A distribution warehouse builds mixed pallets by hand, and the lifting wears its people out. It needs a robotic cell that takes cartons from single-product pallets and stacks them into mixed customer orders. Four products and two orders must be open at once. Full and finished pallets must come and go without a forklift entering the cell.

The buyer is an integrator who sets up each cell in a different hall. Pallet places must shift with the site, and the arm must also take the integrator's own tools. Products change often, so carton positions can't be taught by hand. Cartons stand close together on the pallet. A loss of power or air must not drop one.

Halls are dry, 5 to 40 °C, with flat concrete that may be drilled, 400 V three-phase and air at 6 bar. Cells run two shifts.

The maker is a machine builder who buys in castings. Its lathes take 1 m between centres, and its volume pays for patterns and jigs, but not for injection moulds or dies.

| Item | Target or limit |
|---|---|
| Volume | 60 cells a year |
| Works cost, without cabinet and fence | EUR 180,000 |
| Pallets (given) | 1,130 x 940 x 132 mm, up to 1,000 kg loaded |
| Stack above the pallet | up to 1,200 mm |
| Cartons | 300 x 200 to 400 x 300 mm, 150 to 250 mm high, up to 20 kg |
| Rate | 300 cartons an hour |
| Load at the arm's tool face, tool included | 140 kg |
| Tool face | ISO 9409-1-125-6-M10 |
| Floor plot | 7.2 x 5.5 m |
| Height | 4.2 m |
| Mass without goods | 4.5 t |

## Design

**Six pallets round one arm**

Six pallet places with room between them cover about 5.5 x 4.7 m. A bridge robot could span that, but a 5.5 m bridge of 100 x 100 x 5 tube sags 8 mm under 140 kg at mid-span. A deeper one is slower, and its frame would have to be redrawn for each hall. An arm in the middle needs one footing, and the pallets can move round it.

I give the arm a 1,100 mm lower arm and a 1,620 mm forearm, with the shoulder 240 mm ahead of the waist axis. The flange then reaches 2.85 m, but only near 1.25 m above the floor. With the gripper hanging below it, the flange must stand 2.47 m up for the top layer. With the arm on the floor and 12° of upward travel in the forearm, it would rise no higher than 2.07 m. A 750 mm pedestal takes it there, with 2.55 m of reach. Cast in concrete, the pedestal would weigh 1.6 t and break the mass limit; as a welded box of 12 mm walls it weighs 450 kg.

Cartons stay level, so five axes are enough. The elbow's motor and reducer weigh 90 kg. On the elbow they would add 0.97 kN m to the shoulder, so they sit at the shoulder, opposite J2's, and work the forearm through a crank and link. J2 then carries the elbow's load on a 1.1 m lever: (140 + 120 + 50) kg x 9.81 x 1.1 = 3.3 kN m, and about 0.9 for the lower arm. J3 carries (140 + 50) x 9.81 x 1.63 = 3.0 kN m, and a few hundred newton metres for the forearm tube. These masses are estimates.

One type of 6 kW motor, 32 N m rated, serves J1, J2 and J3. After 15 % losses and the reducers' limits, the joints have 3.1, 5.4 and 4.8 kN m rated. Top speeds of 140, 115 and 135°/s need up to 4,000 rpm, which the motors allow only in short moves.

The two wrist motors sit behind the elbow, which takes 2 x 10.9 kg x 9.81 x 1.62 = 346 N m off J3 and keeps them out of the stacks. The price is a 15 mm shaft inside a 40 mm tube, mitre gears and many bearings. Over 1.6 m the shaft would whirl near 700 rpm, yet J5's top speed turns it at 70 x 41 = 2,870. Two steadies cut the spans below 550 mm, which whirl near 6,000. Both shafts are too long for our lathes, so we cut them from ground stock. The wrist has 900 N m rated in pitch and 320 in roll.

**What holds a carton in the swing**

Side clamps need gaps between cartons, so I lift by the top. Eighteen 62 mm cups sit on a pad with five vacuum rooms. Valves shut off the four outer rooms when they lie over a neighbour. The smallest carton gets six cups: 6 x 2,460 mm² x 0.06 MPa = 890 N, against 196 N of weight.

The swing is harder. At 140°/s and 2.85 m, 20 kg pulls outwards with 20 x 2.44² x 2.85 = 340 N, about what friction at those six cups can hold. I don't trust them alone. The pad drops 360 mm, to 39 mm below the rest of the tool, and draws the carton up. Then a mast slides in and a stainless fork rises beneath it. At 400 N, twice the heaviest carton, with the load at the tips, the 8 mm tines see 100 N x 208 mm / 448 mm³ = 46 MPa.

A profile rail guides the pad, so the cylinder's rod only lifts. Without power or air, check valves hold both cylinders and shut in what vacuum there is, and brakes hold the arm and fork.

**Under the pallets and above them**

Conveyors would fix the places to the floor. Instead each pallet rests on a free-standing welded stand, and a low vehicle drives beneath it. The lowered deck passes 17 mm under the rubber strips; its 60 mm lift raises the legs 43 mm. Loaded pallet, stand and deck with its turning gear come to about 11.5 kN, against 14 kN from the four coupled jacks. Cost sets the number of vehicles: a stand waits without one, so four serve six places.

A camera on the wrist would cost a stop before each pick. Four 3D cameras hang from a gantry on posts of its own: two over the back product pallets, two about 0.5 and 0.35 m inside the middles of the left and right ones. The order pallets need none, as the cell knows what it put there. The lowest camera face is 1.8 m above a full stack, inside its 1.5 to 4 m range.

**Making, assembling and servicing it**

At 60 a year, sand castings pay. The turret, lower arm, crank, link, elbow housing and wrist base are ductile iron, the base is grey iron, and the forearm and wrist housing are heat-treated A356. The flanks of the base and the lower arm get 1.5 to 2° of draft, the link's 3°, and machined faces 3 mm of stock. In bending, the lower arm's 15 mm walls see about 26 MPa where it is slimmest, even if the reducer's whole 13.5 kN m peak acted there. The link is worse off: at the fold limit it stands 42° to the crank and takes 13.5 / (0.3 x sin 42°) = 67 kN. Its bar runs 96 mm off the line of its eyes, which makes about 90 MPa.

Spur gears are hobbed and case-hardened. Most gripper plates are laser-cut aluminium, and the gantry is laser-cut plate and stock tube. The vehicles' shells, 240 a year, are thermoformed ABS with 3° of draft, as an injection mould of 1,140 x 820 mm wouldn't pay. Motors, reducers, guides, jacks and slewing drives are bought.

Cables rise for 1.1 m along the waist's axis, through a tube of 70 mm bore in its reducer, and that free length takes the twist. They climb the arm to an outlet on the forearm. A short harness, plugged at both ends, crosses the wrist to a swivel round the flange, so J5 winds nothing up. The tool comes off after one plug, one air coupling and six M10 screws.

The pedestal is welded, stress-relieved, milled and anchored first. Base, waist reducer and turret are joined aside and follow as one unit, then lower arm and crank, each closed in by its reducer and motor. The forearm is built aside with its shafts and wrist. Five of the six mitre gears sit in cartridges on ground shims, so the mesh of every pair can be set and the cartridges jacked out. If the waist overruns, a crush tube folds over 64 mm at about 83 kN, friction included, and takes 5.3 kJ; only the tube is renewed. With the brake's 0.9 that only equals the loaded arm's 6.2 kJ, so the tube has to be tested, and the turret's iron must yield above the 245 MPa in its dog.

**Check against the brief**

- **Volume:** met by the choice of processes, as long as the gripper's grooved bars are catalogue extrusions; nothing needs an injection mould.
- **Works cost:** not shown until the parts list is priced. Four vehicles for six places, one motor type for three joints, stock tube and thermoformed shells serve it.
- **Pallets:** the size is met. The jacks carry 1,000 kg, but the casters take only 800 kg in all, so the drive wheels must bear the other 490 kg or so of the laden vehicle (1,000 + 90 for the stand + 200 - 800). That sharing has to be worked out from the casters' springs and tested.
- **Stack of 1,200 mm:** just met at the two front and the two outer places, met at the two back ones. Folded to its limit, the arm holds the flange 1.51 m out at the bottom layer. The smallest cartons nearest the arm need √(0.84² + 1.26²) = 1.51 m at the front right place, so that stand should move out a little, and √(0.80² + 1.34²) = 1.56 m at the back right one; with the back stands 0.25 m further in, they could need 1.35 m. At the two outer places, the lie of a far-corner carton can turn the gripper sideways. With the right stand 0.2 m and the left one 0.12 m further out, reach could then end at about 0.75 m of stack. Where they stand, the flange needs √(2.53² + 0.24²) = 2.54 m of its 2.55. That leaves about 10 mm for a stand or pallet set down out of place, and the gap beside the front stands is only about 0.1 m, so the vehicles' accuracy and their way out have to be checked. The places can shift only within this reach; the buyer has to say if that is enough.
- **Cartons:** sizes met; the fork has room for 297 mm of height. Cartons that lie with more than 300 mm towards the mast must be gripped up to 50 mm off centre, to clear the fork. At 140°/s the cups have no margin, and the fork can't stop a sideways slide, so the controller halves the pull on a carton to 170 N: at full reach it swings one at no more than 140 / √2 = 99°/s, with ramps to match. Holding 20 kg at that speed is to be tested.
- **Rate:** to be tested. Pad strokes take 3.4 s, mast 1.2, fork 1.0, two quarter turns about 2.6 and vacuum 0.6. That is 8.8 of the 12 s, before the arm's own rise and fall and the slower swing with a carton.
- **140 kg, tool included:** met at J2, J3 and J5 (275 of 320 N m) within rated torque when holding still, with the load's centre up to 0.35 m below the tool face and 0.2 m off J5's axis. J4 then bears 140 x 9.81 x √(0.565² + 0.2²) = 823 N m of its 900 before the wrist's own weight, which has to be worked out, as have the ramps. With 140 kg on top of the gripper, J2 and J3 may pass their rating in the worst poses, but stay under peak.
- **Tool face:** met: six M10 on 125 mm, an 80 mm bore and a 10 mm pin hole.
- **Floor plot:** met, 6.46 x 5.09 m of 7.2 x 5.5 with the vehicles parked.
- **Height:** met, 3.64 m of 4.2.
- **Mass:** met, 3.8 t of 4.5 by estimate.
- **Supplies and halls:** 400 V and 6 bar are met by the motors' and cylinders' ratings; for two shifts at 5 to 40 °C the bearings' and guides' life has to be worked out and tested.
- **Loss of power or air:** not shown yet: without power the zone valves open, and the vacuum spreads into the shut rooms. That drop has to be worked out and the holding time tested.

Some weak spots stay open. The loom bends tightly near the ends of J2's travel and is a wearing part; its radius there has to be checked, and its loop at the hub lengthened to suit. J4's screws hold 8 x 40 kN x 0.15 x 38 mm = 1.8 kN m by friction, so a locating pin must bear the rest of the 2.5 kN m peak, about 18 kN, and the pressure on its narrow lands has to be worked out. Nothing under the rest of the tool may stand more than about 39 mm above the top of the carton being picked or set down, which limits the order of stacking; whether the buyer's orders allow that has to be asked.

I don't accept that the vehicles' scanners look ahead only. They back at a creep, but the raised stand overhangs their rubber safety edges and 1.3 t could still crush someone. That is a miss: before release each vehicle must get a second scanner in its tail, which the model doesn't have yet. The layout there has to be worked out. The controller's foot reaches 44 mm into the scanner's place, and a shift forward would come off the 83 mm before the code reader, where plugs and cables need their room. The shell needs a second slot, and the stop circuit a second scanner input.

design.py (build123d, millimetres) builds the pieces and their assembly, and ends with product, the parts list, where each made piece names the folder of its shop programs. Its other words: bodies: what moves as one, the first standing still; joins: how the copies of a body hold; joints: a tree, each at 0 in the pose drawn; stops: copies that meet at the end of a range; loops: pins that close a linkage; couples: gears, screws, belts and cables; order: each copy with the way it comes from, and how far; show: about six seconds of the product at work; stands: false if it is held, hung or bolted down; mounted: what a wall, door or bench holds; yearly: how many are made in a year; spec: the ratings, loads, sizes and flows of such a product; drives: what moves each axis; tools: tool points with their payload; harnesses: wires and cables with their ends, holds and runs, cut to length. Part 1 of 7:

FILE: design.py
"""Mixed-case picking cell: a five-axis palletizing arm with its case gripper, on a pedestal under a camera gantry
six pallet stands and four carrier vehicles.

Arm pieces are drawn with x forward, y to the arm's left and z up, each about its own joint.
"""
import functools
import math
from collections import defaultdict, namedtuple

from build123d import *


X, Y, Z, O = Vector(1, 0, 0), Vector(0, 1, 0), Vector(0, 0, 1), Vector(0, 0, 0)
CUT = Mode.SUBTRACT

# ISO metric screws: pitch, clearance hole, head diameter, key size
PITCH = {3: 0.5, 4: 0.7, 5: 0.8, 6: 1, 8: 1.25, 10: 1.5, 12: 1.75, 16: 2, 20: 2.5}
CLEARANCE = {3: 3.4, 4: 4.5, 5: 5.5, 6: 6.6, 8: 9, 10: 11, 12: 13.5, 16: 17.5, 20: 22}
HEAD = {3: 5.5, 4: 7, 5: 8.5, 6: 10, 8: 13, 10: 16, 12: 18, 16: 24, 20: 30}
KEY = {3: 2.5, 4: 3, 5: 4, 6: 5, 8: 6, 10: 8, 12: 10, 16: 14, 20: 17}
SUNK_HEAD = 2.24  # in thread diameters

STOCK = 3  # machining allowance on castings
DRAFT = 1.5
LEAD_IN = 0.8  # chamfer at the mouth of each fitted bore
TIGHT, RING_FIT = 0.08, 0.02  # interference of a press fit, and of a bearing ring in its seat
SLIP, PILOT_PLAY = 0.03, 0.15  # play of a ground slip fit, and what a large milled pilot bore is opened by

IRON, DUCTILE, CAST_ALU = "cast iron", "ductile iron", "aluminium A356"  # A356-T6, heat-treated by the foundry before machining
STEEL, S355 = "mild steel S235", "structural steel S355"
C45, ALLOY, GEAR_STEEL = "steel C45", "alloy steel 42CrMo4", "case-hardening steel 16MnCr5"
ALU, SHEET_ALU, STAINLESS = "aluminium 6061-T6", "aluminium 5052-H32", "stainless steel 304"
YELLOW, BLACK, RED, WHITE = "#d6d23a paint", "#111111 paint", "#e0200c plastic", "#e4e4e4 paint"
GREY, DARK, BLUE, SILVER = "#77787a paint", "#3a3b3d paint", "#2f78b4 paint", "aluminium"

PIECES = {}


def made(name, material, finish):
    """Lists the piece that the function below builds."""
    def listed(function):
        PIECES[name] = {"folder": function.__name__.removeprefix("make_"), "material": material, "finish": finish}
        return function
    return listed


def bought(name, sold_as, grams, finish, material=STEEL, holes=(), threads=(), **words):
    """Lists a bought unit, with its tapped holes."""
    threads = [*threads, *(thread(False, h.d, h.at, h.at + h.way * h.depth) for h in holes if h.kind == "tap")]
    PIECES[name] = {"bought": sold_as, "grams": grams, "finish": finish, "material": material, **words}
    if threads:
        PIECES[name]["threads"] = threads
    return lambda function: function


def thread(male, d, start, end, pitch=None):
    return {"male": male, "d": d, "pitch": pitch or PITCH[d], "from": list(start), "to": list(end)}


# ---------------------------------------------------------------- sketches and features

def polar(radius, angle):
    return radius * math.cos(math.radians(angle)), radius * math.sin(math.radians(angle))


def circle_of(count, pcd, start=0.0, centre=(0, 0)):
    spots = [polar(pcd / 2, start + 360 * k / count) for k in range(count)]
    return [(centre[0] + u, centre[1] + v) for u, v in spots]


def grid(us, vs):
    return [(u, v) for u in us for v in vs]


def shifted(spots, centre):
    return [(centre[0] + u, centre[1] + v) for u, v in spots]


def both(size):
    return -size, size


def level(z):
    """Sketch plane with u = x, v = y; its normal is +z."""
    return Plane((0, 0, z), X, Z)


def side(y):
    """Sketch plane with u = x, v = z; its normal is -y."""
    return Plane((0, y, 0), X, -Y)


def front(x):
    """Sketch plane with u = y, v = z; its normal is +x."""
    return Plane((x, 0, 0), Y, X)


def on(plane, spots):
    return [plane.from_local_coords((u, v, 0)) for u, v in spots]


def outline(corners):
    """A face from corners (u, v), or (u, v, radius) where the corner is rounded."""
    points, stations = [Vector(c[0], c[1]) for c in corners], []
    for k, (corner, p) in enumerate(zip(corners, points)):
        if len(corner) < 3 or not corner[2]:
            stations.append((p, None, p))
            continue
        back, ahead = (points[k - 1] - p).normalized(), (points[(k + 1) % len(points)] - p).normalized()
        half = math.acos(back.dot(ahead)) / 2
        leg, inset = corner[2] / math.tan(half), corner[2] / math.sin(half) - corner[2]
        stations.append((p + back * leg, p + (back + ahead).normalized() * inset, p + ahead * leg))
    edges = []
    for (start, middle, end), following in zip(stations, stations[1:] + stations[:1]):
        if middle is not None:
            edges.append(Edge.make_three_point_arc(start, middle, end))
        if (following[0] - end).length > 1e-6:
            edges.append(Edge.make_line(end, following[0]))
    return Face(Wire(edges))


def oblong(u, v, r=0, r_ahead=None):
    """A rectangle between the limits u and v, with round corners; r_ahead is for the two at high u."""
    r_ahead = r if r_ahead is None else r_ahead
    return outline([(u[0], v[0], r), (u[1], v[0], r_ahead), (u[1], v[1], r_ahead), (u[0], v[1], r)])


def disc(d, centre=(0, 0)):
    return Face(Wire.make_circle(d / 2, Plane((*centre, 0))))


def pear(a, ra, b, rb):
    """The face that a belt round two circles encloses."""
    a, b = Vector(*a), Vector(*b)
    toward = math.degrees(math.atan2((b - a).Y, (b - a).X))
    spread = math.degrees(math.acos((ra - rb) / (b - a).length))
    big = [a + polar(ra, toward + t) for t in (spread, 180, -spread)]
    small = [b + polar(rb, toward + t) for t in (-spread, 0, spread)]
    return Face(Wire([Edge.make_three_point_arc(*big), Edge.make_line(big[2], small[0]),
                      Edge.make_three_point_arc(*small), Edge.make_line(small[2], big[0])]))


def prism(face, plane, depth, edge=0, mode=Mode.ADD):
    """Extrudes a face from a plane; edge rounds the rims of both ends."""
    if not edge:
        return extrude(plane * face, depth, dir=plane.z_dir, mode=mode)
    body = Solid.extrude(plane * face, plane.z_dir * depth)
    add(body.fillet(edge, [e for e in body.edges() if abs((e % 0.5).dot(plane.z_dir)) < 1e-6]), mode=mode)


def block(x, y, z, r=0, mode=Mode.ADD):
    prism(oblong(x, y, r), level(z[0]), z[1] - z[0], mode=mode)


def drum(at, way, d, length, edge=0, mode=Mode.ADD):
    prism(disc(d), Plane(at, z_dir=way), length, edge, mode)


def blend(sections, mode=Mode.ADD, ruled=False):
    """Lofts through (plane, face) pairs."""
    add(Solid.make_loft([(plane * face).outer_wire() for plane, face in sections], ruled), mode=mode)


def eased(rows, at):
    """The sizes at one station, on curves that pass through rows (station, sizes ...) and never overshoot them."""
    rates = [[(v - u) / (b[0] - a[0]) for u, v in zip(a, b)] for a, b in zip(rows, rows[1:])]
    slopes = [rates[0], *([2 * p * q / (p + q) if p * q > 0 else 0 for p, q in zip(a, b)] for a, b in zip(rates, rates[1:])), rates[-1]]
    k = sum(row[0] < at for row in rows[1:-1])
    step = rows[k + 1][0] - rows[k][0]
    t = (at - rows[k][0]) / step
    return [(1 - t) ** 2 * ((1 + 2 * t) * a + t * step * p) + t * t * ((3 - 2 * t) * b + (t - 1) * step * q)
            for a, b, p, q in zip(rows[k], rows[k + 1], slopes[k], slopes[k + 1])][1:]


def turned(profile, mode=Mode.ADD):
    """Revolves corners (diameter, z) about z."""
    revolve(Plane.XZ * outline([(c[0] / 2, *c[1:]) for c in profile]), Axis.Z, mode=mode)


def ring(bore, d, z0, z1):
    turned([(bore, z0), (d, z0), (d, z1), (bore, z1)])


# Machined features. "at" lies on the finished face, "way" points into the metal.
Drilling = namedtuple("Drilling", "at way d depth kind through")  # kind: drill, flat, sink, ream or tap
Seat = namedtuple("Seat", "at way d depth cored fit", defaults=(0, True))  # a milled bore, opened from a cored hole
Facing = namedtuple("Facing", "at way d cored stock", defaults=(0, STOCK + 1))  # a round face, cleared of its stock


def drilled(points, way, d, depth, kind="drill", through=True):
    return [Drilling(Vector(p), way, d, depth, kind, through) for p in points]


def tapped(points, way, m, depth, through=False):
    return drilled(points, way, m, depth, "tap", through)


def clear(points, way, m, depth):
    return drilled(points, way, CLEARANCE[m], depth)


def countersunk(points, way, m, depth):
    return drilled(points, way, CLEARANCE[m], depth, "sink")


def screw_size(hole):
    return next(m for m, d in CLEARANCE.items() if d == hole.d)


def grease_ways(ports, depth):
    """ports: mouth and way of each; a nipple or a plug goes into it."""
    return [hole for at, way in ports for hole in tapped([at], way, 8, 10) + drilled([at], way, 5, depth)]


def zero_holes(points, way):
    """For mastering: at an axis's zero, a two-pin gauge drops into one of these in each of its links"""
    return drilled(points, way, 6, 10, "ream", False)


def counterbored(holes, d, depth):
    """Flat seats for the heads of screws in these holes, sunk from depth above their mouths."""
    return [Drilling(h.at - h.way * depth, h.way, d, depth, "flat", False) for h in holes]


def tap_drill(m):
    return round(m - PITCH[m], 2)


def tap_drill_depth(hole):
    return hole.depth + (0 if hole.through else 3 * PITCH[hole.d])


def machine(features):
    """Cuts faces, seats and holes out of the piece being built."""
    for kind in (Facing, Seat, Drilling):
        cutters = []
        for f in (f for f in features if isinstance(f, kind)):
            r = f.d / 2
            if kind is Facing:
                section = [(0, -f.stock), (r, -f.stock), (r, 0), (0, 0)]
            elif kind is Seat and f.fit:
                section = [(0, 0), (r + LEAD_IN, 0), (r, LEAD_IN), (r, f.depth), (0, f.depth)]
            elif kind is Drilling and f.kind == "sink":
                rim = SUNK_HEAD * screw_size(f) / 2
                section = [(0, 0), (rim, 0), (r, rim - r), (r, f.depth), (0, f.depth)]
            elif kind is Seat or f.through or f.kind == "flat":
                section = [(0, 0), (r, 0), (r, f.depth), (0, f.depth)]
            elif f.kind == "tap":
                core, deep = tap_drill(f.d) / 2, tap_drill_depth(f)
                section = [(0, 0), (r, 0), (r, f.depth), (core, f.depth), (core, deep), (0, deep + 0.6 * core)]
            else:
                section = [(0, 0), (r, 0), (r, f.depth), (0, f.depth + 0.6 * r)]
            cutters.append(Plane(f.at, z_dir=f.way) * Solid.revolve(Plane.XZ * outline(section), 360, Axis.Z))
        if cutters:
            add(cutters, mode=CUT)


def plate(face, thickness, holes=(), windows=()):
    """A flat piece on z = 0."""
    with BuildPart() as part:
        prism(face, level(0), thickness)
        for window in windows:
            prism(window, level(0), thickness, mode=CUT)
        machine(holes)
    return part.part


Folded = namedtuple("Folded", "path width t holes")  # path: corners (x, z) of the sheet's middle; square bends of radius t


def folded(sheet):
    """A bent strip, centred on y = 0."""
    points = [Vector(*p) for p in sheet.path]
    ways = [(b - a).normalized() for a, b in zip(points, points[1:])]
    skins = []
    for hand in (1, -1):
        normals = [Z.cross(w) * (hand * sheet.t / 2) for w in ways]
        skin = [(points[0] + normals[0], 0)]
        for k in range(1, len(ways)):
            inner = ways[k - 1].cross(ways[k]).Z * hand > 0
            skin.append((points[k] + normals[k - 1] + normals[k], sheet.t * (1 if inner else 2)))
        skins.append([(p.X, p.Y, r) for p, r in skin + [(points[-1] + normals[-1], 0)]])
    with BuildPart() as part:
        prism(outline(skins[0] + skins[1][::-1]), side(sheet.width / 2), sheet.width)
        machine(sheet.holes)
    return part.part


BoxTube = namedtuple("BoxTube", "w h wall length holes", defaults=((),))  # along z from 0; w along x


def box_tube(tube):
    with BuildPart() as part:
        block(both(tube.w / 2), both(tube.h / 2), (0, tube.length), 2 * tube.wall)
        block(both(tube.w / 2 - tube.wall), both(tube.h / 2 - tube.wall), (0, tube.length), tube.wall, CUT)
        machine(tube.holes)
    return part.part


def lathe_piece(outside, inside=(), holes=(), grooves=()):
    """A piece of revolution from its outer and inner corners (diameter, z), both with z rising; grooves: root diameter, from, to."""
    with BuildPart() as part:
        turned([*outside, *(inside[::-1] or [(0, outside[-1][1]), (0, outside[0][1])])])
        for root, start, end in grooves:
            turned([(root, start), (2 * root, start), (2 * root, end), (root, end)], CUT)
        machine(holes)
    return part.part


# ---------------------------------------------------------------- standard parts

def make_screw(m, length):
    """ISO 4762 socket cap screw."""
    with BuildPart() as part:
        turned([(0, -length), (m - 1, -length), (m, 0.5 - length), (m, 0), (HEAD[m], 0),
                (HEAD[m], 0.9 * m), (HEAD[m] - 0.2 * m, m), (0, m)])
        prism(outline(circle_of(6, KEY[m] / math.cos(math.pi / 6))), level(0.45 * m), m, mode=CUT)
    return part.part


def make_button_screw(m, length):
    """ISO 7380 button head screw."""
    with BuildPart() as part:
        turned([(0, -length), (m - 1, -length), (m, 0.5 - length), (m, 0), (1.75 * m, 0), (1.75 * m, 0.1 * m),
                (1.5 * m, 0.28 * m), (0.8 * m, 0.55 * m), (0, 0.55 * m)])
        prism(outline(circle_of(6, 0.7 * m)), level(0.15 * m), m, mode=CUT)
    return part.part


def make_sunk_screw(m, length):
    """ISO 10642 countersunk screw."""
    with BuildPart() as part:
        turned([(0, -length), (m - 1, -length), (m, 0.5 - length), (m, (1 - SUNK_HEAD) * m / 2), (SUNK_HEAD * m, 0), (0, 0)])
        prism(outline(circle_of(6, 0.7 * m)), level(-0.4 * m), m, mode=CUT)
    return part.part


def make_set_screw(m, length):
    """ISO 4026 set screw."""
    with BuildPart() as part:
        turned([(0, -length), (0.68 * m, -length), (m, 0.16 * m - length), (m, 0), (0, 0)])
        prism(outline(circle_of(6, 0.58 * m)), level(-0.4 * m), m, mode=CUT)
    return part.part


def make_thin_nut(m):
    """ISO 4035 nut."""
    return plate(outline(circle_of(6, HEAD[m] / math.cos(math.pi / 6))), m / 2, windows=[disc(m)])


def flat_ring(bore, d, t):
    return lathe_piece([(d, 0), (d, t)], [(bore, 0), (bore, t)])


def make_dowel(d, length):
    """ISO 2338 pin."""
    return lathe_piece([(d - 0.8, 0), (d, 0.4), (d, length - 0.4), (d - 0.8, length)])


# shank: length, head, width of the lands, grams
DIAMOND_PINS = {8: (20, 7.97, 1.6, 6.4), 10: (20, 9.97, 2, 10), 12: (24, 11.94, 4, 18)}
SHANK_FIT = 0.02  # a p6 shank in a hole reamed H7
for d, (length, head, land, grams) in DIAMOND_PINS.items():
    bought(f"Diamond pin {d}x{length}", f"hardened diamond locating pin {d} x {length}, shank {d} p6, head {head} with two lands of {land}",
           grams, "steel", "bearing steel 100Cr6")


def make_diamond_pin(d):
    """The head, over the round shank, bears along y and is relieved along x."""
    length, head, land, _ = DIAMOND_PINS[d]
    shank, flank = d + SHANK_FIT, [(land / 2, -d / 2), (0.4 * d, 0), (land / 2, d / 2)]
    with BuildPart() as part:
        turned([(0, 0), (d - 0.8, 0), (shank, 0.4), (shank, length / 2), (head, length / 2), (head, length - 2), (head - 1, length), (0, length)])
        prism(disc(2 * d) - outline(flank + [(-u, -v) for u, v in flank]), level(length / 2), length / 2, mode=CUT)
    return part.part


def make_spring_pin(d, length):
    """ISO 8748 coiled pin; it closes down as it is driven in."""
    return lathe_piece([(d - 0.2, 0), (d + 0.1, 1), (d + 0.1, length - 1), (d - 0.2, length)], [(d / 2, 0), (d / 2, length)])


# bore, outside, width, over the inner ring, grams
BEARINGS = {"6001": (12, 28, 8, 17.1, 22), "6002": (15, 32, 9, 20.4, 30), "6202": (15, 35, 11, 21.4, 45), "6802": (15, 24, 5, 17.9, 7),
            "6908": (40, 62, 12, 48, 120), "61815": (75, 95, 10, 82, 150), "NJ202": (15, 35, 11, 21.4, 48),
            "32008": (40, 68, 19, 53, 280), "32012": (60, 95, 23, 78, 600)}
# the others are sealed ball bearings from stock
BEARING_SORTS = {"60": "sealed ball", "61": "sealed ball", "62": "sealed ball", "69": "sealed ball", "NJ": "cylindrical roller", "32": "taper roller"}
# Both rings of these are pressed, which closes up their radial clearance; classes of ISO 5753-1
BEARING_CLEARANCES = {"6001": " C3", "6002": " C4", "6202": " C4", "NJ202": " C3"}
for code, sizes in BEARINGS.items():
    for race, share in (("inner", 0.4), ("outer", 0.6)):
        if code[:2] in BEARING_SORTS:
            bought(f"Bearing {code} {race}", f"{BEARING_SORTS[code[:2]]} bearing {code}{BEARING_CLEARANCES.get(code, '')}, {sizes[0]} x {sizes[1]} x {sizes[2]}",
                   sizes[4] * share, "steel", "bearing steel 100Cr6")
        else:
            PIECES[f"Bearing {code} {race}"] = {"bought": f"BEARING {code}"}


def make_bearing(code, race):
    bore, outside, width, shoulder, _ = BEARINGS[code]
    track = [(shoulder, 0), (shoulder, width)] if code[:2] not in BEARING_SORTS else \
        [(shoulder, 0), (shoulder, 0.3 * width), (shoulder + 4, 0.3 * width), (shoulder + 4, 0.7 * width), (shoulder, 0.7 * width), (shoulder, width)]
    if race == "inner":
        return lathe_piece(track, [(bore, 0), (bore, width)])
    play = [0, -0.05, -0.05, 0.05, 0.05, 0] if len(track) > 2 else [0, 0]
    return lathe_piece([(outside - 0.6, 0), (outside, 0.3), (outside, width - 0.3), (outside - 0.6, width)],
                       [(d + 0.1, z + dz) for (d, z), dz in zip(track, play)])


SEALS = [(80, 100, 10), (70, 88, 10), (50, 68, 7), (40, 50, 7)]
for bore, outside, width in SEALS:
    bought(f"Lip seal {bore}x{outside}x{width}", f"radial shaft seal DIN 3760 A {bore} x {outside} x {width}", 35, "black rubber", "rubber NBR")


def make_lip_seal(bore, outside, width):
    with BuildPart() as part:
        turned([(outside, 0), (outside, width), (bore + 2, width), (bore - 0.4, 3), (bore - 0.4, 2), (bore + 4, 2),
                (bore + 5, width - 2), (outside - 3, width - 2), (outside - 3, 0)])
    return part.part


def make_o_ring(bore, cord):
    with BuildPart() as part:
        Torus((bore + cord) / 2, cord / 2)
    return part.part


CLIP_GROOVE, CLIP_GROOVE_W, CLIP_T = 14.3, 1.1, 1  # DIN 471, for a 15 mm shaft


@bought("Circlip", "retaining ring DIN 471 15 x 1", 0.7, "blackened steel", "spring steel", flexible=True)
def make_circlip():
    with BuildPart() as part:
        drum((-0.4, 0, 0), Z, 17.9, CLIP_T)
        block((6, 10.7), both(4.4), (0, CLIP_T), 1.5)
        block((0, 12), both(0.9), (0, CLIP_T), mode=CUT)
        machine(drilled([O], Z, CLIP_GROOVE, CLIP_T) + drilled(grid([9], both(2.6)), Z, 1.7, CLIP_T))
    return part.part


# thread, pitch, outside, width, grams
LOCKNUTS = {"KM8": (40, 1.5, 58, 9, 85), "KM12": (60, 2, 80, 11, 165)}
for code, (d, pitch, _, width, grams) in LOCKNUTS.items():
    bought(f"Locknut {code}", f"self-locking bearing nut with friction ring, size {code}", grams, "blackened steel", threads=[thread(False, d, O, Z * width, pitch)])


def make_locknut(code):
    d, _, outside, width, _ = LOCKNUTS[code]
    with BuildPart() as part:
        turned([(d, 0), (outside - 8, 0), (outside, 2.5), (outside, width), (d, width)])
        with PolarLocations(outside / 2, 4):
            Box(5, 7, 3 * width, mode=CUT)
    return part.part


@bought("Grease nipple", "grease nipple DIN 71412 A M8", 6, "zinc steel", threads=[thread(True, 8, O, Z * -8)])
def make_grease_nipple():
    with BuildPart() as part:
        turned([(0, -8), (8, -8), (8, 4), (4.5, 6), (6.5, 9), (4, 11), (0, 11)])
        prism(outline(circle_of(6, 12.7)), level(0), 4)
    return part.part


@bought("Drain plug", "socket screw plug DIN 908 M8 with sealing ring", 4, "zinc steel", threads=[thread(True, 8, O, Z * -8)])
def make_drain_plug():
    with BuildPart() as part:
        turned([(0, -8), (8, -8), (8, 0), (12, 0), (12, 3), (0, 3)])
        prism(outline(circle_of(6, 4.6)), level(-1), 4, mode=CUT)
    return part.part


# ---------------------------------------------------------------- gears

# band: from and to of the teeth along z; hub: diameter, from, to; key: width, and reach from the axis; pin and grub screw: diameter, z
Gear = namedtuple("Gear", "module teeth bore band hub key pin grub", defaults=[None] * 4)
BACKLASH, HUB_FILLET = 0.12, 0.8


def tooth_outline(module, teeth):
    """Involute teeth of 20 degrees, the first on +x."""
    pitch_r, pressure = module * teeth / 2, math.radians(20)
    base_r, tip_r, root_r = pitch_r * math.cos(pressure), pitch_r + module, pitch_r - 1.25 * module

    def half_angle(r):
        roll = math.acos(min(base_r / r, 1))
        return math.degrees((math.pi * module / 2 - BACKLASH) / (2 * pitch_r) + math.tan(pressure) - pressure - math.tan(roll) + roll)

    flank = [(r, half_angle(r)) for r in (max(base_r, root_r), pitch_r, tip_r)]
    edges = []
    for k in range(teeth):
        angle, step = 360 * k / teeth, 360 / teeth
        rising, falling = [polar(r, angle - a) for r, a in flank], [polar(r, angle + a) for r, a in flank[::-1]]
        gap = [polar(root_r, angle + flank[0][1]), polar(root_r, angle + step - flank[0][1])] if base_r > root_r else []
        floor = [falling[2], *gap, polar(flank[0][0], angle + step - flank[0][1])]
        edges += [Edge.make_three_point_arc(*rising), Edge.make_line(rising[2], falling[0]), Edge.make_three_point_arc(*falling),
                  *(Edge.make_line(a, b) for a, b in zip(floor, floor[1:]))]
    return Face(Wire(edges))


def cross_hole(d, z, across):
    return drilled([(across / 2, 0, z)], -X, d, across, "ream")


def grub_hole(m, z, hub, bore):
    """For a set screw a quarter turn from the key."""
    return tapped([(0, hub / 2, z)], -Y, m, (hub - bore) / 2 + 1, True)


def hub_cuts(gear):
    return cross_hole(*gear.pin, gear.hub[0]) if gear.pin else grub_hole(*gear.grub, gear.hub[0], gear.bore) if gear.grub else []


def gear_ends(gear):
    spans = [*gear.band, *(gear.hub[1:] if gear.hub else ())]
    return min(spans), max(spans)


def gear_bore(gear):
    z0, z1 = gear_ends(gear)
    return [(gear.bore + 1, z0), (gear.bore, z0 + 0.5), (gear.bore, z1 - 0.5), (gear.bore + 1, z1)]


def spur_gear(gear, holes=()):
    z0, z1 = gear_ends(gear)
    with BuildPart() as part:
        prism(tooth_outline(gear.module, gear.teeth), level(gear.band[0]), gear.band[1] - gear.band[0])
        if gear.hub:
            drum((0, 0, gear.hub[1]), Z, gear.hub[0], gear.hub[2] - gear.hub[1])
            shoulder, = set(gear.band) & set(gear.hub[1:])
            fillet([e for e in part.edges().filter_by_position(Axis.Z, shoulder, shoulder) if e.is_closed], HUB_FILLET)
        turned([(0, z0), *gear_bore(gear), (0, z1)], CUT)
        if gear.key:
            block((0, gear.key[1]), both(gear.key[0] / 2), (z0, z1), mode=CUT)
        machine([*hub_cuts(gear), *holes])
    return part.part


# ================================================================ the arm

PEDESTAL_HEIGHT = 750
SHOULDER_OUT, SHOULDER_UP = 240, 720
LOWER_ARM = 1100
FOREARM, FOREARM_RISE = 1620, 135
FLANGE_DROP = 215
CRANK, CRANK_RISE = 300, 5  # length, and degrees above the horizon with the forearm level
PIN = polar(CRANK, 180 - CRANK_RISE)  # x, z of each link pin from its own joint

# ---------------------------------------------------------------- servo motors

# z = 0 is the flange's face, the shaft points to -z, the sockets to +x
Motor = namedtuple("Motor", "square flange body cap pilot pcd screw shaft reach key rotor")
MAIN_MOTOR = Motor(174, 18, 188, 45, 114.3, 200, 12, 35, 79, (10, 20.5), 90)
WRIST_MOTOR = Motor(130, 12, 145, 32, 110, 145, 8, 24, 55, (8, 15), 60)
SOCKET_HEIGHT = 12
RECESS_W, RECESS_DEPTH = 8.5, 2.4  # for a 3 mm O-ring round the pilot: 20 % squeeze


def motor_holes(motor):
    return clear(on(level(motor.flange), circle_of(4, motor.pcd, 45)), -Z, motor.screw, motor.flange)


def motor_sockets(motor):
    """Mouths of the power and the encoder socket."""
    return (Vector(motor.square * 0.46 + SOCKET_HEIGHT, 0, motor.body - 30),
            Vector(motor.square * 0.4 + SOCKET_HEIGHT, 0, motor.body + 12))


def octagon(flats, r):
    return outline([(u, v, r) for u, v in circle_of(8, flats / math.cos(math.pi / 8), 22.5)])


def motor_stator(m):
    with BuildPart() as part:
        block(both(m.square / 2), both(m.square / 2), (0, m.flange), 14)
        prism(octagon(m.square * 0.92, 6), level(m.flange), m.body - m.flange)
        turned([(0, -6), (m.pilot - 1.04, -6), (m.pilot - 0.04, -5.5), (m.pilot - 0.04, 0), (0, 0)])
        drum(motor_sockets(m)[0], -X, 26, SOCKET_HEIGHT + 2)
        turned([(0, -6), (m.shaft + 0.1, -6), (m.shaft + 0.1, 25), (m.rotor + 1.5, 25), (m.rotor + 1.5, m.body - 55),
                (m.shaft + 0.1, m.body - 55), (m.shaft + 0.1, m.body - 40), (m.square * 0.7, m.body - 40),
                (m.square * 0.7, m.body), (0, m.body)], CUT)  # air gap and brake room
        machine(motor_holes(m))
    return part.part


def motor_rotor(m):
    with BuildPart() as part:
        turned([(0, -m.reach), (m.shaft - 2, -m.reach), (m.shaft - SLIP, 1 - m.reach), (m.shaft - SLIP, -6), (m.shaft, -6), (m.shaft, 25.2),
                (m.rotor, 25.2), (m.rotor, m.body - 55.2), (m.shaft, m.body - 55.2), (m.shaft, m.body - 2), (10, m.body - 2),
                (10, m.body + 12), (0, m.body + 12)])
        block((0, m.key[1]), both(m.key[0] / 2 - 0.01), (3 - m.reach, -16))
    return part.part


def motor_brake(m):
    with BuildPart() as part:
        ring(m.shaft + 0.2, m.square * 0.7, m.body - 40, m.body - 16)  # coil and springs
        ring(m.shaft + 0.2, m.square * 0.6, m.body - 16, m.body - 5)  # armature and friction disc
    return part.part


def motor_encoder(m):
    with BuildPart() as part:
        blend([(level(m.body), octagon(m.square * 0.8, 12)), (level(m.body + 24), octagon(m.square * 0.8, 12)),
               (level(m.body + m.cap - 4), octagon(m.square * 0.66, 12))], ruled=True)
        drum((0, 0, m.body + m.cap - 10), Z, m.square * 0.42, 10, 3)
        drum(motor_sockets(m)[1], -X, 16, SOCKET_HEIGHT + 2)
        turned([(0, m.body), (m.square * 0.66, m.body), (m.square * 0.66, m.body + 20), (50, m.body + 20), (50, m.body + 2),
                (10.2, m.body + 2), (10.2, m.body + 14), (0, m.body + 14)], CUT)
    return part.part


MAIN_SERVO = "AC servo motor 400 V 6 kW, 32 N m rated at 1800 rpm, 100 N m peak, 4000 rpm in short moves, with 24 V spring brake and absolute encoder"
WRIST_SERVO = "AC servo motor 400 V 2 kW, 8 N m rated at 2400 rpm, 26 N m peak, 4000 rpm in short moves, with 24 V spring brake and absolute encoder"


@bought("Main motor stator", MAIN_SERVO, 15500, BLACK)
def make_main_motor_stator():
    return motor_stator(MAIN_MOTOR)


@bought("Main motor rotor", MAIN_SERVO, 6000, "steel")
def make_main_motor_rotor():
    return motor_rotor(MAIN_MOTOR)


@bought("Main motor brake", MAIN_SERVO, 2300, "steel")
def make_main_motor_brake():
    return motor_brake(MAIN_MOTOR)


@bought("Main motor encoder", MAIN_SERVO, 600, RED, "PBT-GF30")
def make_main_motor_encoder():
    return motor_encoder(MAIN_MOTOR)


@bought("Wrist motor stator", WRIST_SERVO, 7500, BLACK)
def make_wrist_motor_stator():
    return motor_stator(WRIST_MOTOR)


@bought("Wrist motor rotor", WRIST_SERVO, 1800, "steel")
def make_wrist_motor_rotor():
    return motor_rotor(WRIST_MOTOR)


@bought("Wrist motor brake", WRIST_SERVO, 1300, "steel")
def make_wrist_motor_brake():
    return motor_brake(WRIST_MOTOR)


@bought("Wrist motor encoder", WRIST_SERVO, 280, RED, "PBT-GF30")
def make_wrist_motor_encoder():
    return motor_encoder(WRIST_MOTOR)


def motor_seat(motor, plane, wall, screw_depth, through=False):
    """O-ring recess, pilot bore and tapped holes for a motor whose flange lies on that plane."""
    cored = motor.pilot - 2 * STOCK
    return [Seat(plane.origin, -plane.z_dir, motor.pilot + RECESS_W, RECESS_DEPTH, cored, False),
            Seat(plane.offset(-RECESS_DEPTH).origin, -plane.z_dir, motor.pilot, wall - RECESS_DEPTH, cored),
            *tapped(on(plane, circle_of(4, motor.pcd, 45)), -plane.z_dir, motor.screw, screw_depth, through)]


# ---------------------------------------------------------------- cable brackets: the harness is tied to their upright

BRACKET_SCREWS, BRACKET_H, CABLE_POST_H, TIE_BAR = [(20, 0), (38, 0)], 34, 105, 16
CABLE_BRACKET, CABLE_POST = (Folded([(48, t / 2), (t / 2, t / 2), (t / 2, top)], 24, t,
                                    clear(on(level(t), BRACKET_SCREWS), -Z, 6, t) + drilled([Z * (top - TIE_BAR)], X, 9, t))
                             for top, t in ((BRACKET_H, 3), (CABLE_POST_H, 6)))


@made("Cable bracket", STEEL, BLACK)
def make_cable_bracket():
    return folded(CABLE_BRACKET)


@made("Cable post", STEEL, BLACK)
def make_cable_post():
    return folded(CABLE_POST)


def bracket_holes(planes, depth=10, through=False):
    return [hole for plane in planes for hole in tapped(on(plane, BRACKET_SCREWS), -plane.z_dir, 6, depth, through)]


# ---------------------------------------------------------------- J1: base, hollow reducer, centre gear

BASE_X, BASE_Y, FOOT, BASE_TOP, BASE_DECK = (-450, 300), 295, 45, 200, 160
BASE_BACK, BASE_BOX, BASE_PARTING, TUNNEL = -520, 185, 4, (150, 25, 175)
TUNNEL_END = -132  # short of the seats of the carrier's screws
BASE_BOLTS = grid((-400, -300, 150, 250), both(262))
BASE_BOLT_HOLES = clear(on(level(FOOT - 2), BASE_BOLTS), -Z, 20, FOOT - 2)
BASE_CLAMP_HOLES = drilled(on(level(FOOT), grid((-220, 70), both(272))), -Z, 8, FOOT - 4)
EARTH_STUD = Vector(-440, -115, TUNNEL[1])
BASE_PADS = [(x, math.copysign(250, y)) for x, y in BASE_BOLTS]
PANEL_SCREWS = grid((-166, 166), (20, 100, 180))
WAIST_FACE, WAIST_CARRIER, WAIST_CASE, WAIST_FLANGE = 195, 300, 380, 440
WAIST_CARRIER_SCREWS, WAIST_CASE_SCREWS = circle_of(9, 240), circle_of(16, 410, 11.25)
BASE_CARRIER_HOLES = clear(on(level(BASE_DECK + 2), WAIST_CARRIER_SCREWS), Z, 16, WAIST_FACE - BASE_DECK - 2)
BASE_BRACKET = Plane((-240, -18, TUNNEL[1]), -Y, Z)
BASE_CUTS = [*(Facing(Vector(x, y, 0), Z, 90) for x, y in BASE_PADS),
             Seat(Z * BASE_TOP, -Z, WAIST_CARRIER + PILOT_PLAY, BASE_TOP - WAIST_FACE, 70), Seat(Z * WAIST_FACE, -Z, 110, 6, 70),
             *BASE_BOLT_HOLES, *counterbored(BASE_BOLT_HOLES, 40, 3), *BASE_CARRIER_HOLES, *counterbored(BASE_CARRIER_HOLES, 30, 3)]
BOX_TOP, STOP_X, STOP_SCREWS, STOP_DOWELS, ZERO_PIN_X = BASE_TOP - 4, -419, (-120, -40, 40, 120), both(80), -275
BASE_JIG = [*BASE_CLAMP_HOLES, *tapped(on(front(BASE_BACK), PANEL_SCREWS), X, 6, 12),
            *tapped([(STOP_X, y, BOX_TOP) for y in STOP_SCREWS], -Z, 12, BOX_TOP - TUNNEL[2], True),
            *drilled([(STOP_X, y, BOX_TOP) for y in STOP_DOWELS], -Z, 16, BOX_TOP - TUNNEL[2], "ream"),
            *drilled([(ZERO_PIN_X, 0, BOX_TOP)], -Z, 8, 14, "ream", False),  # at J1's zero a pin drops in through the turret's skirt
            *tapped([(p.X, p.Y, BASE_PARTING) for p in (*on(BASE_BRACKET, BRACKET_SCREWS), EARTH_STUD)], Z, 6, TUNNEL[1] - BASE_PARTING, True)]


@functools.cache
def base_skin():
    with BuildPart() as part:
        extrude(level(BASE_PARTING) * oblong(BASE_X, both(BASE_Y), 30), FOOT - BASE_PARTING, taper=DRAFT)
        fillet(part.faces().sort_by(Axis.Z)[-1].edges(), 4)
        for spot in BASE_PADS:
            extrude(level(BASE_PARTING) * disc(80, spot), -BASE_PARTING - STOCK, taper=10)
        blend([(level(FOOT - 5), octagon(476, 40)), (level(BASE_TOP - 12), octagon(466, 40)), (level(BASE_TOP), octagon(446, 40))], ruled=True)
        flank = [(BASE_BOX + 5, BASE_PARTING), (BASE_BOX, BOX_TOP, 12)]
        prism(outline(flank + [(-u, *rest) for u, *rest in flank[::-1]]), front(BASE_BACK), 400)
    return part.part


@functools.cache
def base_room():
    with BuildPart() as part:
        turned([(0, -60), (406, -60), (410, BASE_PARTING), (403, BASE_DECK, 20), (90, BASE_DECK), (86, BASE_TOP + 40), (0, BASE_TOP + 40)])
        prism(oblong(both(TUNNEL[0]), TUNNEL[1:], 15), front(BASE_BACK - 30), TUNNEL_END - BASE_BACK + 30)
    return part.part


@made("Base", IRON, BLACK)
def make_base():
    with BuildPart() as part:
        add(base_skin())
        add(base_room(), mode=CUT)
        machine(BASE_CUTS + BASE_JIG)
    return part.part


# J1's stop, about the middle of its foot. The turret's dog takes the block along its bar, from either side; 2 degrees past the range
# the block meets an aluminium tube, which folds up at 65 kN (83 kN with the block's friction) over 64 mm, or 9 degrees. That takes 5.3 kJ,
# and the brake 0.9 more: the loaded arm at full reach and speed has 6.2. The dog's neck then bears 245 MPa. Only the tube is renewed.
STOP_W, STOP_FLOOR, STOP_H, STOP_BAR_Z, STOP_BAR_D, STOP_BLOCK, STOP_TRAVEL, HORN_T = 70, 40, 100, 70, 34, 56, 76, 30
CRUSH_D, CRUSH_WALL, CRUSH_L = 40, 2.5, 90
DOG_Z, DOG_T = 291, 32
STOP_GAP = STOP_TRAVEL + STOP_BLOCK / 2 + CRUSH_L
STOP_HORN, BAR_PIN, CRUSH_PIN = STOP_GAP + HORN_T, STOP_GAP + HORN_T / 2, 10
STOP_FRAME_PLANE = front(-STOP_W / 2)
STOP_FRAME_HOLES = clear([(y, STOP_FLOOR - 13, STOP_W / 2) for y in STOP_SCREWS], -Y, 12, STOP_FLOOR - 13)
STOP_FRAME_SINKS = counterbored(STOP_FRAME_HOLES, 20, 13)
STOP_FRAME_JIG = [*drilled([(y, 0, STOP_W / 2) for y in STOP_DOWELS], Y, 16 + SLIP, STOP_FLOOR, "ream"), *drilled([(BAR_PIN, STOP_BAR_Z, 0)], Z, 10, STOP_W, "ream"),
                  *(hole for hand in (-1, 1) for hole in drilled([(hand * STOP_HORN, STOP_BAR_Z, STOP_W / 2)], X * -hand, STOP_BAR_D + 0.25, HORN_T))]
STOP_BLOCK_HOLE = drilled([(STOP_BLOCK / 2, STOP_BAR_Z, STOP_W / 2)], -X, STOP_BAR_D + 0.5, STOP_BLOCK)
STOP_BAR = [(STOP_BAR_D - 2, -STOP_HORN), (STOP_BAR_D, 1 - STOP_HORN), (STOP_BAR_D, STOP_HORN - 1), (STOP_BAR_D - 2, STOP_HORN)]
STOP_BAR_HOLES = [*cross_hole(10, BAR_PIN, STOP_BAR_D), *(hole for z in both(STOP_GAP - CRUSH_PIN) for hole in cross_hole(6, z, STOP_BAR_D))]
CRUSH_TUBE_HOLE = cross_hole(6, CRUSH_PIN, CRUSH_D)  # for its pin; the first fold starts here


def stop_frame_outline():
    half = [(STOP_HORN, 0), (STOP_HORN, STOP_H, 10), (STOP_GAP, STOP_H), (STOP_GAP, STOP_FLOOR, 10.5)]
    return outline(half + [(-u, *rest) for u, *rest in half[::-1]])


@made("Stop frame", S355, BLACK)
def make_stop_frame():
    return plate(stop_frame_outline(), STOP_W, STOP_FRAME_HOLES + STOP_FRAME_SINKS + STOP_FRAME_JIG)


def stop_block_outline():
    return oblong(both(STOP_BLOCK / 2), (STOP_FLOOR + 1, DOG_Z + DOG_T - BOX_TOP), 2)


@made("Stop block", STEEL, "blackened steel")
def make_stop_block():  # its sole keeps it upright
    return plate(stop_block_outline(), STOP_W, STOP_BLOCK_HOLE)


@made("Stop bar", ALLOY, "blackened steel")
def make_stop_bar():
    return lathe_piece(STOP_BAR, holes=STOP_BAR_HOLES)


@made("Crush tube", "aluminium 6063-T6", SILVER)
def make_crush_tube():
    return lathe_piece(*([(d, 0), (d, CRUSH_L)] for d in (CRUSH_D, CRUSH_D - 2 * CRUSH_WALL)), CRUSH_TUBE_HOLE)


# the connector panel lies with u = y and v = z of the base, its outer face at z = 0
PANEL_T = 6
PANEL_SOCKETS = [(-75, 66), (75, 66)]
PANEL_BATTERY, PANEL_AIR = (0, 145), (110, 140)
SOCKET_SCREWS, SOCKET_WINDOW = grid(both(65), both(16)), (112, 35)  # of a bulkhead housing of size 24B
BATTERY_BOX_SCREWS = grid(both(42), (0,))
PANEL_HOLES = clear(on(level(0), PANEL_SCREWS), Z, 6, PANEL_T)
PANEL_TAPS = [hole for spots, at in (*((SOCKET_SCREWS, at) for at in PANEL_SOCKETS), (BATTERY_BOX_SCREWS, PANEL_BATTERY))
              for hole in tapped(on(level(0), shifted(spots, at)), Z, 4, PANEL_T, True)]
SOCKET_HOLES, BATTERY_BOX_HOLES = (clear(on(level(5), spots), -Z, 4, 5) for spots in (SOCKET_SCREWS, BATTERY_BOX_SCREWS))


@made("Connector panel", STEEL, BLACK)
def make_connector_panel():
    windows = [Pos(*at) * oblong(*(both(size / 2) for size in SOCKET_WINDOW), 3) for at in PANEL_SOCKETS]
    return plate(oblong(both(BASE_BOX - 3), (8, BASE_TOP - 6), 10), PANEL_T, PANEL_HOLES + PANEL_TAPS,
                 [*windows, disc(20, PANEL_BATTERY), disc(CLEARANCE[16], PANEL_AIR)])


@bought("Panel socket", "heavy-duty bulkhead socket, size 24B, with six crimp modules of 3 x 40 A 690 V or 8 x 16 A 500 V", 380, "#8c8f92 paint", ALU)
def make_panel_socket():
    with BuildPart() as part:
        block(both(70), both(21.5), (0, 5), 4)
        block(both(60), both(21), (5, 28), 4)
        block(both(56), both(17), (14, 28), 2, CUT)
        block(both(54), both(16), (-10, 0), 2)
        machine(SOCKET_HOLES)
    return part.part


@bought("Encoder battery box", "battery case with four D cells, 6 V", 700, "black plastic", "ABS")
def make_encoder_battery_box():
    with BuildPart() as part:
        block(both(48), both(36), (0, 5), 4)
        block(both(36), both(36), (5, 72), 8)
        drum(O, -Z, 16, 10)
        machine(BATTERY_BOX_HOLES)
    return part.part


@bought("Air inlet", "bulkhead air coupling G1/2 with M16 stem, for 8 mm hose", 80, "brass", "brass C360", threads=[thread(True, 16, O, Z * -14)])
def make_air_inlet():
    return lathe_piece([(13, -22), (13, -14), (16, -14), (16, 0), (28, 0), (28, 18)], [(6, -22), (6, 4), (18.6, 4), (18.6, 18)])


@bought("Earth stud", "brass earthing stud M6 with paint-cutting collar and nut", 14, "brass", "brass C360", threads=[thread(True, 6, O, Z * -10)])
def make_earth_stud():
    with BuildPart() as part:
        drum(Z * -10, Z, 6, 28)
        for z, height in ((0, 8), (9, 5)):
            prism(outline(circle_of(6, 11.5)), level(z), height)
    return part.part


CABLE_TUBE_H = 251
CABLE_TUBE = ([(108.8, 0), (109.8, 0.5), (109.8, 6 - RECESS_DEPTH), (102, 6 - RECESS_DEPTH), (102, 6), (80, 6), (80, CABLE_TUBE_H - 3), (77, CABLE_TUBE_H)],
              [(74, 0), (70, 2), (70, CABLE_TUBE_H - 2), (74, CABLE_TUBE_H)])
# pressed into each mouth of the tube, so that the cables slide on plastic
CABLE_GUARD = ([(69, -20), (70.1, -19), (70.1, 0), (78, 0), (78, 8)], [(66, -20), (64, -18), (64, 2), (67, 6), (74, 8)])


@made("Cable tube", STEEL, "steel")
def make_cable_tube():
    return lathe_piece(*CABLE_TUBE)


@made("Cable guard", "acetal (POM)", "black plastic")
def make_cable_guard():
    return lathe_piece(*CABLE_GUARD)


def running_fit(corners, collar):
    """The bore in which a stepped part turns: collar is the z span of its widest step."""
    return [(d + 0.1, z - 0.05 * (z == collar[0]) + 0.05 * (z == collar[1])) for d, z in corners]


def collared(d, wide, span, collar):
    return [(d, span[0]), (d, collar[0]), (wide, collar[0]), (wide, collar[1]), (d, collar[1]), (d, span[1])]


def face_groove(bore, cord, z, way):
    """An O-ring's groove, sunk from the face at z: 20 % squeeze."""
    turned([(bore - cord / 3, z), (bore + 7 * cord / 3, z), (bore + 7 * cord / 3, z + way * 0.8 * cord), (bore - cord / 3, z + way * 0.8 * cord)], CUT)


WAIST_REDUCER = "hollow two-stage cycloidal reducer with main bearings, 320C class, 35:1, 3100 N m rated, 7800 peak"
WAIST_CASE_TOP = 90
WAIST_CASE_HOLES = clear(on(level(WAIST_CASE_TOP - 30), WAIST_CASE_SCREWS), Z, 12, 30)
WAIST_CARRIER_TAPS = tapped(on(level(0), WAIST_CARRIER_SCREWS), Z, 16, 30)
CENTRE_GEAR_AT, CENTRE_GEAR_SCREWS = 144, circle_of(6, 144)
WAIST_INPUT_TAPS = tapped(on(level(CENTRE_GEAR_AT), CENTRE_GEAR_SCREWS), -Z, 8, 12, True)


@bought("Waist reducer case", WAIST_REDUCER, 33000, BLACK)
def make_waist_reducer_case():
    with BuildPart() as part:
        turned([*collared(WAIST_CASE - 0.05, WAIST_FLANGE, (12, 120), (WAIST_CASE_TOP - 30, WAIST_CASE_TOP)),
                *running_fit(collared(WAIST_CARRIER - 0.05, 330, (12, 120), (30, 105)), (30, 105))[::-1]])
        face_groove(385, 3, WAIST_CASE_TOP, -1)
        machine(WAIST_CASE_HOLES)
    return part.part


@bought("Waist reducer carrier", WAIST_REDUCER, 44000, "blackened steel", holes=WAIST_CARRIER_TAPS)
def make_waist_reducer_carrier():
    return lathe_piece(collared(WAIST_CARRIER - 0.05, 330, (0, 130), (30, 105)),
                       [(90, 0), (90, 88), *running_fit(collared(120, 136, (88, 130), (100, 120)), (100, 120))], WAIST_CARRIER_TAPS)

@bought("Waist reducer input", WAIST_REDUCER, 3500, "steel", holes=WAIST_INPUT_TAPS)
def make_waist_reducer_input():
    return lathe_piece([*collared(120, 136, (90, 132), (100, 120)), (164, 132), (164, CENTRE_GEAR_AT), (109.97, CENTRE_GEAR_AT), (109.97, 154)],
                       [(90, 90), (90, 154)], WAIST_INPUT_TAPS)


CENTRE_GEAR = Gear(3, 88, 110, (0, 30))
WAIST_PINION = Gear(3, 22, MAIN_MOTOR.shaft, (-143, -109), (54, -109, -20), (10, 20.8), grub=(8, -45))
CENTRE_GEAR_HOLES = clear(on(level(30), CENTRE_GEAR_SCREWS), -Z, 8, 30)


@made("Centre gear", GEAR_STEEL, "steel")
def make_centre_gear():
    return spur_gear(CENTRE_GEAR, CENTRE_GEAR_HOLES)


@made("Waist pinion", GEAR_STEEL, "steel")
def make_waist_pinion():
    return spur_gear(WAIST_PINION)


# ---------------------------------------------------------------- turret

SHOULDER = Vector(SHOULDER_OUT, 0, SHOULDER_UP)
SKIRT_Z, SKIRT_D, TURRET_FLOOR, FRONT_WALL = WAIST_FACE + WAIST_CASE_TOP, 590, 410, 495
CHEEK_D, CHEEK_IN, CHEEK_OUT = 412, 195, 250
SHOULDER_CASE, SHOULDER_FLANGE, SHOULDER_CARRIER, SHOULDER_FACE = 328, 380, 290, 130
SHOULDER_CASE_SCREWS, SHOULDER_CARRIER_SCREWS = circle_of(16, 356), circle_of(10, 220, 18)
WAIST_MOTOR_ANGLE, WAIST_CENTRES = 215, 3 * (88 + 22) / 2
WAIST_MOTOR_SEAT = Plane((*polar(WAIST_CENTRES, WAIST_MOTOR_ANGLE), 480), polar(1, WAIST_MOTOR_ANGLE + 90), Z)
# Rubber pads, each with the way it faces, end J2 and J3 some 3 degrees past their ranges
BUTTRESS_Y, BUTTRESS_W, STOP_PAD_H = 92, 56, 22
FRONT_PADS = [Plane(at) for at in on(level(FRONT_WALL + 16), grid((368,), both(34)))]
CRANK_PADS = [Plane((58, BUTTRESS_Y, 612)), Plane((105, BUTTRESS_Y, 568), Y, Z.rotate(Axis.Y, 103))]
BACK_PAD = Plane((SHOULDER_OUT + 22, -155, 500), Y, -X)
STOP_PADS = [*FRONT_PADS, *CRANK_PADS, BACK_PAD]
TURRET_NIPPLES = on(level(TURRET_FLOOR), [(-60, 130), (90, -120)])
TURRET_BRACKET, CHEEK_PORT = Plane((100, 14, TURRET_FLOOR), Y, Z), (180, 462)
# pads for equipment on both flanks: limits in x and z, and their tapped holes
SIDE_PAD_Y, SIDE_PADS = 249, [((206, 290), (414, 498), grid((226, 270), (434, 478))), ((70, 145), (388, 438), grid((89, 126), (413,)))]
# z, front, radius of the front corners
TUB_ROWS = [(316, 262, 232), (360, 312, 200), (425, 368, 130), (FRONT_WALL, 408, 62)]
# z, back and front, half width, radii of the corners
GEAR_ROOM_ROWS = [(328, (-228, 250), 216, 210, 204), (381, (-228, 306), 216, 210, 160)]
NOSE_ROOM_ROWS = [(TURRET_FLOOR + 4, (240, 332), 130, 10, 50), (FRONT_WALL - 28, (240, 368), 188, 10, 60)]


def cheek_cuts(hand):
    at, way = SHOULDER + Y * hand * CHEEK_OUT, Y * -hand
    screws = [SHOULDER + p for p in on(side(hand * (CHEEK_OUT - 22)), SHOULDER_CASE_SCREWS)]
    return [Facing(at, way, CHEEK_D + 10, SHOULDER_FLANGE - 10), Seat(at, way, SHOULDER_FLANGE + 1, 22, SHOULDER_FLANGE - 60, False),
            Seat(at + way * 22, way, SHOULDER_CASE + PILOT_PLAY, 34, SHOULDER_CASE - 2 * STOCK), *tapped(screws, way, 12, 33, True)]


TURRET_CUTS = [Facing(Z * SKIRT_Z, Z, 470, 360), Seat(Z * SKIRT_Z, Z, WAIST_CASE + PILOT_PLAY, 32, 356),
               *tapped(on(level(SKIRT_Z), WAIST_CASE_SCREWS), Z, 12, 24), *cheek_cuts(-1), *cheek_cuts(1),
               Facing(WAIST_MOTOR_SEAT.origin, -Z, 244, 100), *motor_seat(MAIN_MOTOR, WAIST_MOTOR_SEAT, 12, 26),
               Seat(Z * TURRET_FLOOR, -Z, 100, 10, 88)]
TURRET_JIG = [*(hole for pad in STOP_PADS for hole in tapped([pad.origin], -pad.z_dir, 10, 18)),
              *tapped(TURRET_NIPPLES, -Z, 8, 28, True), *bracket_holes([TURRET_BRACKET]), *drilled([(ZERO_PIN_X, 0, SKIRT_Z + 39)], -Z, 8, 36, "ream"),
              *zero_holes([SHOULDER + (CHEEK_D / 2, y, 0) for y in both(215)], -X),
              *(hole for hand in (-1, 1) for *_, spots in SIDE_PADS for hole in tapped(on(side(hand * SIDE_PAD_Y), spots), Y * -hand, 10, 16))]


@functools.cache
def turret_casting():
    with BuildPart() as part:
        blend([(level(z), oblong((-252, ahead), both(240), 232, r)) for z, ahead, r in TUB_ROWS])
        block((-300, 60), both(300), (TURRET_FLOOR, 600), mode=CUT)
        block((0, 325), both(CHEEK_IN + 3), (TURRET_FLOOR, 600), 30, CUT)
        drum(Z * (SKIRT_Z + 3), Z, SKIRT_D, 36, 10)
        drum(Z * (SKIRT_Z - STOCK), Z, 450, 20)
        dog = [(200, 200), (358, 24, 60), (402, 24, 5), (402, 34, 4), (424, 34, 5)]
        prism(outline([(u, -v, *r) for u, v, *r in dog] + dog[::-1]), level(DOG_Z), DOG_T)
        web = outline([(-150, 316), (150, 316), (300, 450, 200), (372, 500, 60), (400, 640), (60, 790), (-62, 452, 40), (-150, 440, 25)])
        for hand in (-1, 1):
            prism(web, side(hand * 221 + 24), 48, 8)
            drum(SHOULDER + Y * hand * CHEEK_IN, Y * hand, CHEEK_D, CHEEK_OUT - CHEEK_IN + STOCK, 6)
            for x, z, _ in SIDE_PADS:
                prism(oblong(x, z, 8), side(hand * (SIDE_PAD_Y - 18) + 18), 36, 2)
        block((337, 399), both(66), (FRONT_WALL - 5, FRONT_PADS[0].origin.Z), 8)
        prism(oblong(both(88), both(88), 18), WAIST_MOTOR_SEAT.offset(-164), 164 + STOCK)
        top, face = CRANK_PADS[0].origin.Z, [(p.X, p.Z) for p in on(CRANK_PADS[1], [(0, -32), (0, 27)])]
        head = [*face, (90, top), (26, top, 4), (10, face[0][1], 8)]
        prism(outline(head), side(BUTTRESS_Y + BUTTRESS_W / 2), BUTTRESS_W)
        prism(outline([(-50, TURRET_FLOOR - 5), (84, TURRET_FLOOR - 5), (94, 545), (16, 545)]), side(BUTTRESS_Y + 20), 40)
        prism(oblong((-45, 32), both(30), 8), BACK_PAD.offset(-80), 80)
        for rows in GEAR_ROOM_ROWS, NOSE_ROOM_ROWS:
            blend([(level(z), oblong(x, both(y), *radii)) for z, x, y, *radii in rows], CUT, True)
        for hand in (-1, 1):
            drum(SHOULDER + Y * hand * 180, Y * hand, SHOULDER_CASE - 2 * STOCK, 90, mode=CUT)
            drum(SHOULDER + Y * hand * (CHEEK_OUT - 22 + STOCK), Y * hand, SHOULDER_FLANGE - 2 * STOCK, 40, mode=CUT)
        turned([(0, 270), (WAIST_CASE - 2 * STOCK, 270), (WAIST_CASE - 2 * STOCK, 314), (360, 314), (360, 382, 15), (88, 382), (88, 420), (0, 420)], CUT)
        drum(WAIST_MOTOR_SEAT.origin + Z * 10, -Z, MAIN_MOTOR.pilot - 2 * STOCK, 160, mode=CUT)
        prism(disc(44, CHEEK_PORT), side(300), 600, mode=CUT)  # for the shoulder motors' cables
    return part.part


@made("Turret", DUCTILE, YELLOW)
def make_turret():
    with BuildPart() as part:
        add(turret_casting())
        machine(TURRET_CUTS + TURRET_JIG)
    return part.part


@bought("Stop pad", "rubber buffer 55 x 22 with M10 stud", 90, "black rubber", "rubber NR", threads=[thread(True, 10, O, Z * -15)])
def make_stop_pad():
    return lathe_piece([(10, -15), (10, 0), (55, 0), (55, STOP_PAD_H, 8)])


# ---------------------------------------------------------------- J2 and J3: motor plates and reducers

# The plate's spigot centres the motor in the reducer's case; its rim stands clear of the cheek, so that the screws clamp the case.
MOTOR_PLATE_T, SPIGOT = 25, 5
MOTOR_PLATE = ([(SHOULDER_CARRIER - 2, -SPIGOT), (SHOULDER_CARRIER - 0.08, 1 - SPIGOT), (SHOULDER_CARRIER - 0.08, 0), (SHOULDER_FLANGE - 2, 0),
                (CHEEK_D - 6, 1), (CHEEK_D - 6, 17), (CHEEK_D - 14, 21), (262, 21), (254, MOTOR_PLATE_T)],
               [(MAIN_MOTOR.pilot + wider, z) for wider, z in ((1.6, -SPIGOT), (0, LEAD_IN - SPIGOT), (0, MOTOR_PLATE_T - RECESS_DEPTH),
                                                              (RECESS_W, MOTOR_PLATE_T - RECESS_DEPTH), (RECESS_W, MOTOR_PLATE_T))])
MOTOR_PLATE_HOLES = clear(on(level(11), SHOULDER_CASE_SCREWS), -Z, 12, 11)
MOTOR_PLATE_NIPPLES = on(level(21), circle_of(2, 276, 100))
MOTOR_PLATE_CUTS = [*MOTOR_PLATE_HOLES, *counterbored(MOTOR_PLATE_HOLES, 20, 10), *tapped(MOTOR_PLATE_NIPPLES, -Z, 8, 21 + SPIGOT, True),
                    *tapped(on(level(MOTOR_PLATE_T), circle_of(4, MAIN_MOTOR.pcd, 45)), -Z, 12, 20),
                    *tapped(on(level(21), circle_of(4, 356, 11.25)), -Z, 8, 21, True)]  # for jacking screws


@made("Motor plate", C45, YELLOW)
def make_motor_plate():
    return lathe_piece(*MOTOR_PLATE, MOTOR_PLATE_CUTS)


SHOULDER_RATIOS = {"J2": 205, "J3": 177}
J2_REDUCER, J3_REDUCER = (f"two-stage cycloidal reducer with main bearings and through-bolt carrier, 550 class, {ratio}:1, 5400 N m rated, 13500 peak"
                          for ratio in SHOULDER_RATIOS.values())
INPUT_GRUB = grub_hole(8, 100, 54, MAIN_MOTOR.shaft)
SHOULDER_CARRIER_HOLES, HUB_DOWEL = clear(on(level(97), SHOULDER_CARRIER_SCREWS), -Z, 16, 97), (-110, 0)


@bought("J2 reducer case", J2_REDUCER, 19000, BLACK)
@bought("J3 reducer case", J3_REDUCER, 19000, BLACK)
def make_shoulder_reducer_case():
    with BuildPart() as part:
        turned([(SHOULDER_CASE - 0.05, 10), (SHOULDER_CASE - 0.05, 98), (SHOULDER_FLANGE, 98), (SHOULDER_FLANGE, 120),
                *running_fit(collared(SHOULDER_CARRIER - 0.05, 304, (10, 120), (25, 100)), (25, 100))[::-1]])
        face_groove(315, 3, 120, -1)
        machine(clear(on(level(120), SHOULDER_CASE_SCREWS), -Z, 12, 22))
    return part.part


@bought("J2 reducer carrier", J2_REDUCER, 46000, "blackened steel")
@bought("J3 reducer carrier", J3_REDUCER, 46000, "blackened steel")
def make_shoulder_reducer_carrier():
    with BuildPart() as part:
        turned([(0, 0), *collared(SHOULDER_CARRIER - 0.05, 304, (0, 114), (25, 100)), (60, 114), (60, 58), (36.2, 58), (36.2, 20), (0, 20)])
        machine([*SHOULDER_CARRIER_HOLES, *counterbored(SHOULDER_CARRIER_HOLES, 26, 17), *drilled([HUB_DOWEL], Z, 16 + SLIP, 22, through=False)])
    return part.part


@bought("J2 reducer input", J2_REDUCER, 950, "steel", holes=INPUT_GRUB)
@bought("J3 reducer input", J3_REDUCER, 950, "steel", holes=INPUT_GRUB)
def make_shoulder_reducer_input():
    with BuildPart() as part:
        turned([(0, 25), (34, 25), (36, 26), (36, 60), (54, 60), (54, 132), (MAIN_MOTOR.shaft, 132), (MAIN_MOTOR.shaft, 66), (0, 66)])
        block((0, 20.8), both(5), (66, 132), mode=CUT)
        machine(INPUT_GRUB)
    return part.part


# ---------------------------------------------------------------- lower arm, about the shoulder

HUB_D, HUB_RIM, HUB_PLATE, HUB_RELIEF = 368, 190, 105, 170  # the cup that covers a shoulder reducer
FORK_IN, FORK_OUT, EAR_D, ELBOW_BEARING_Y = 97, 180, 168, 122
ARM_WALL, ARM_PARTING = 15, 40
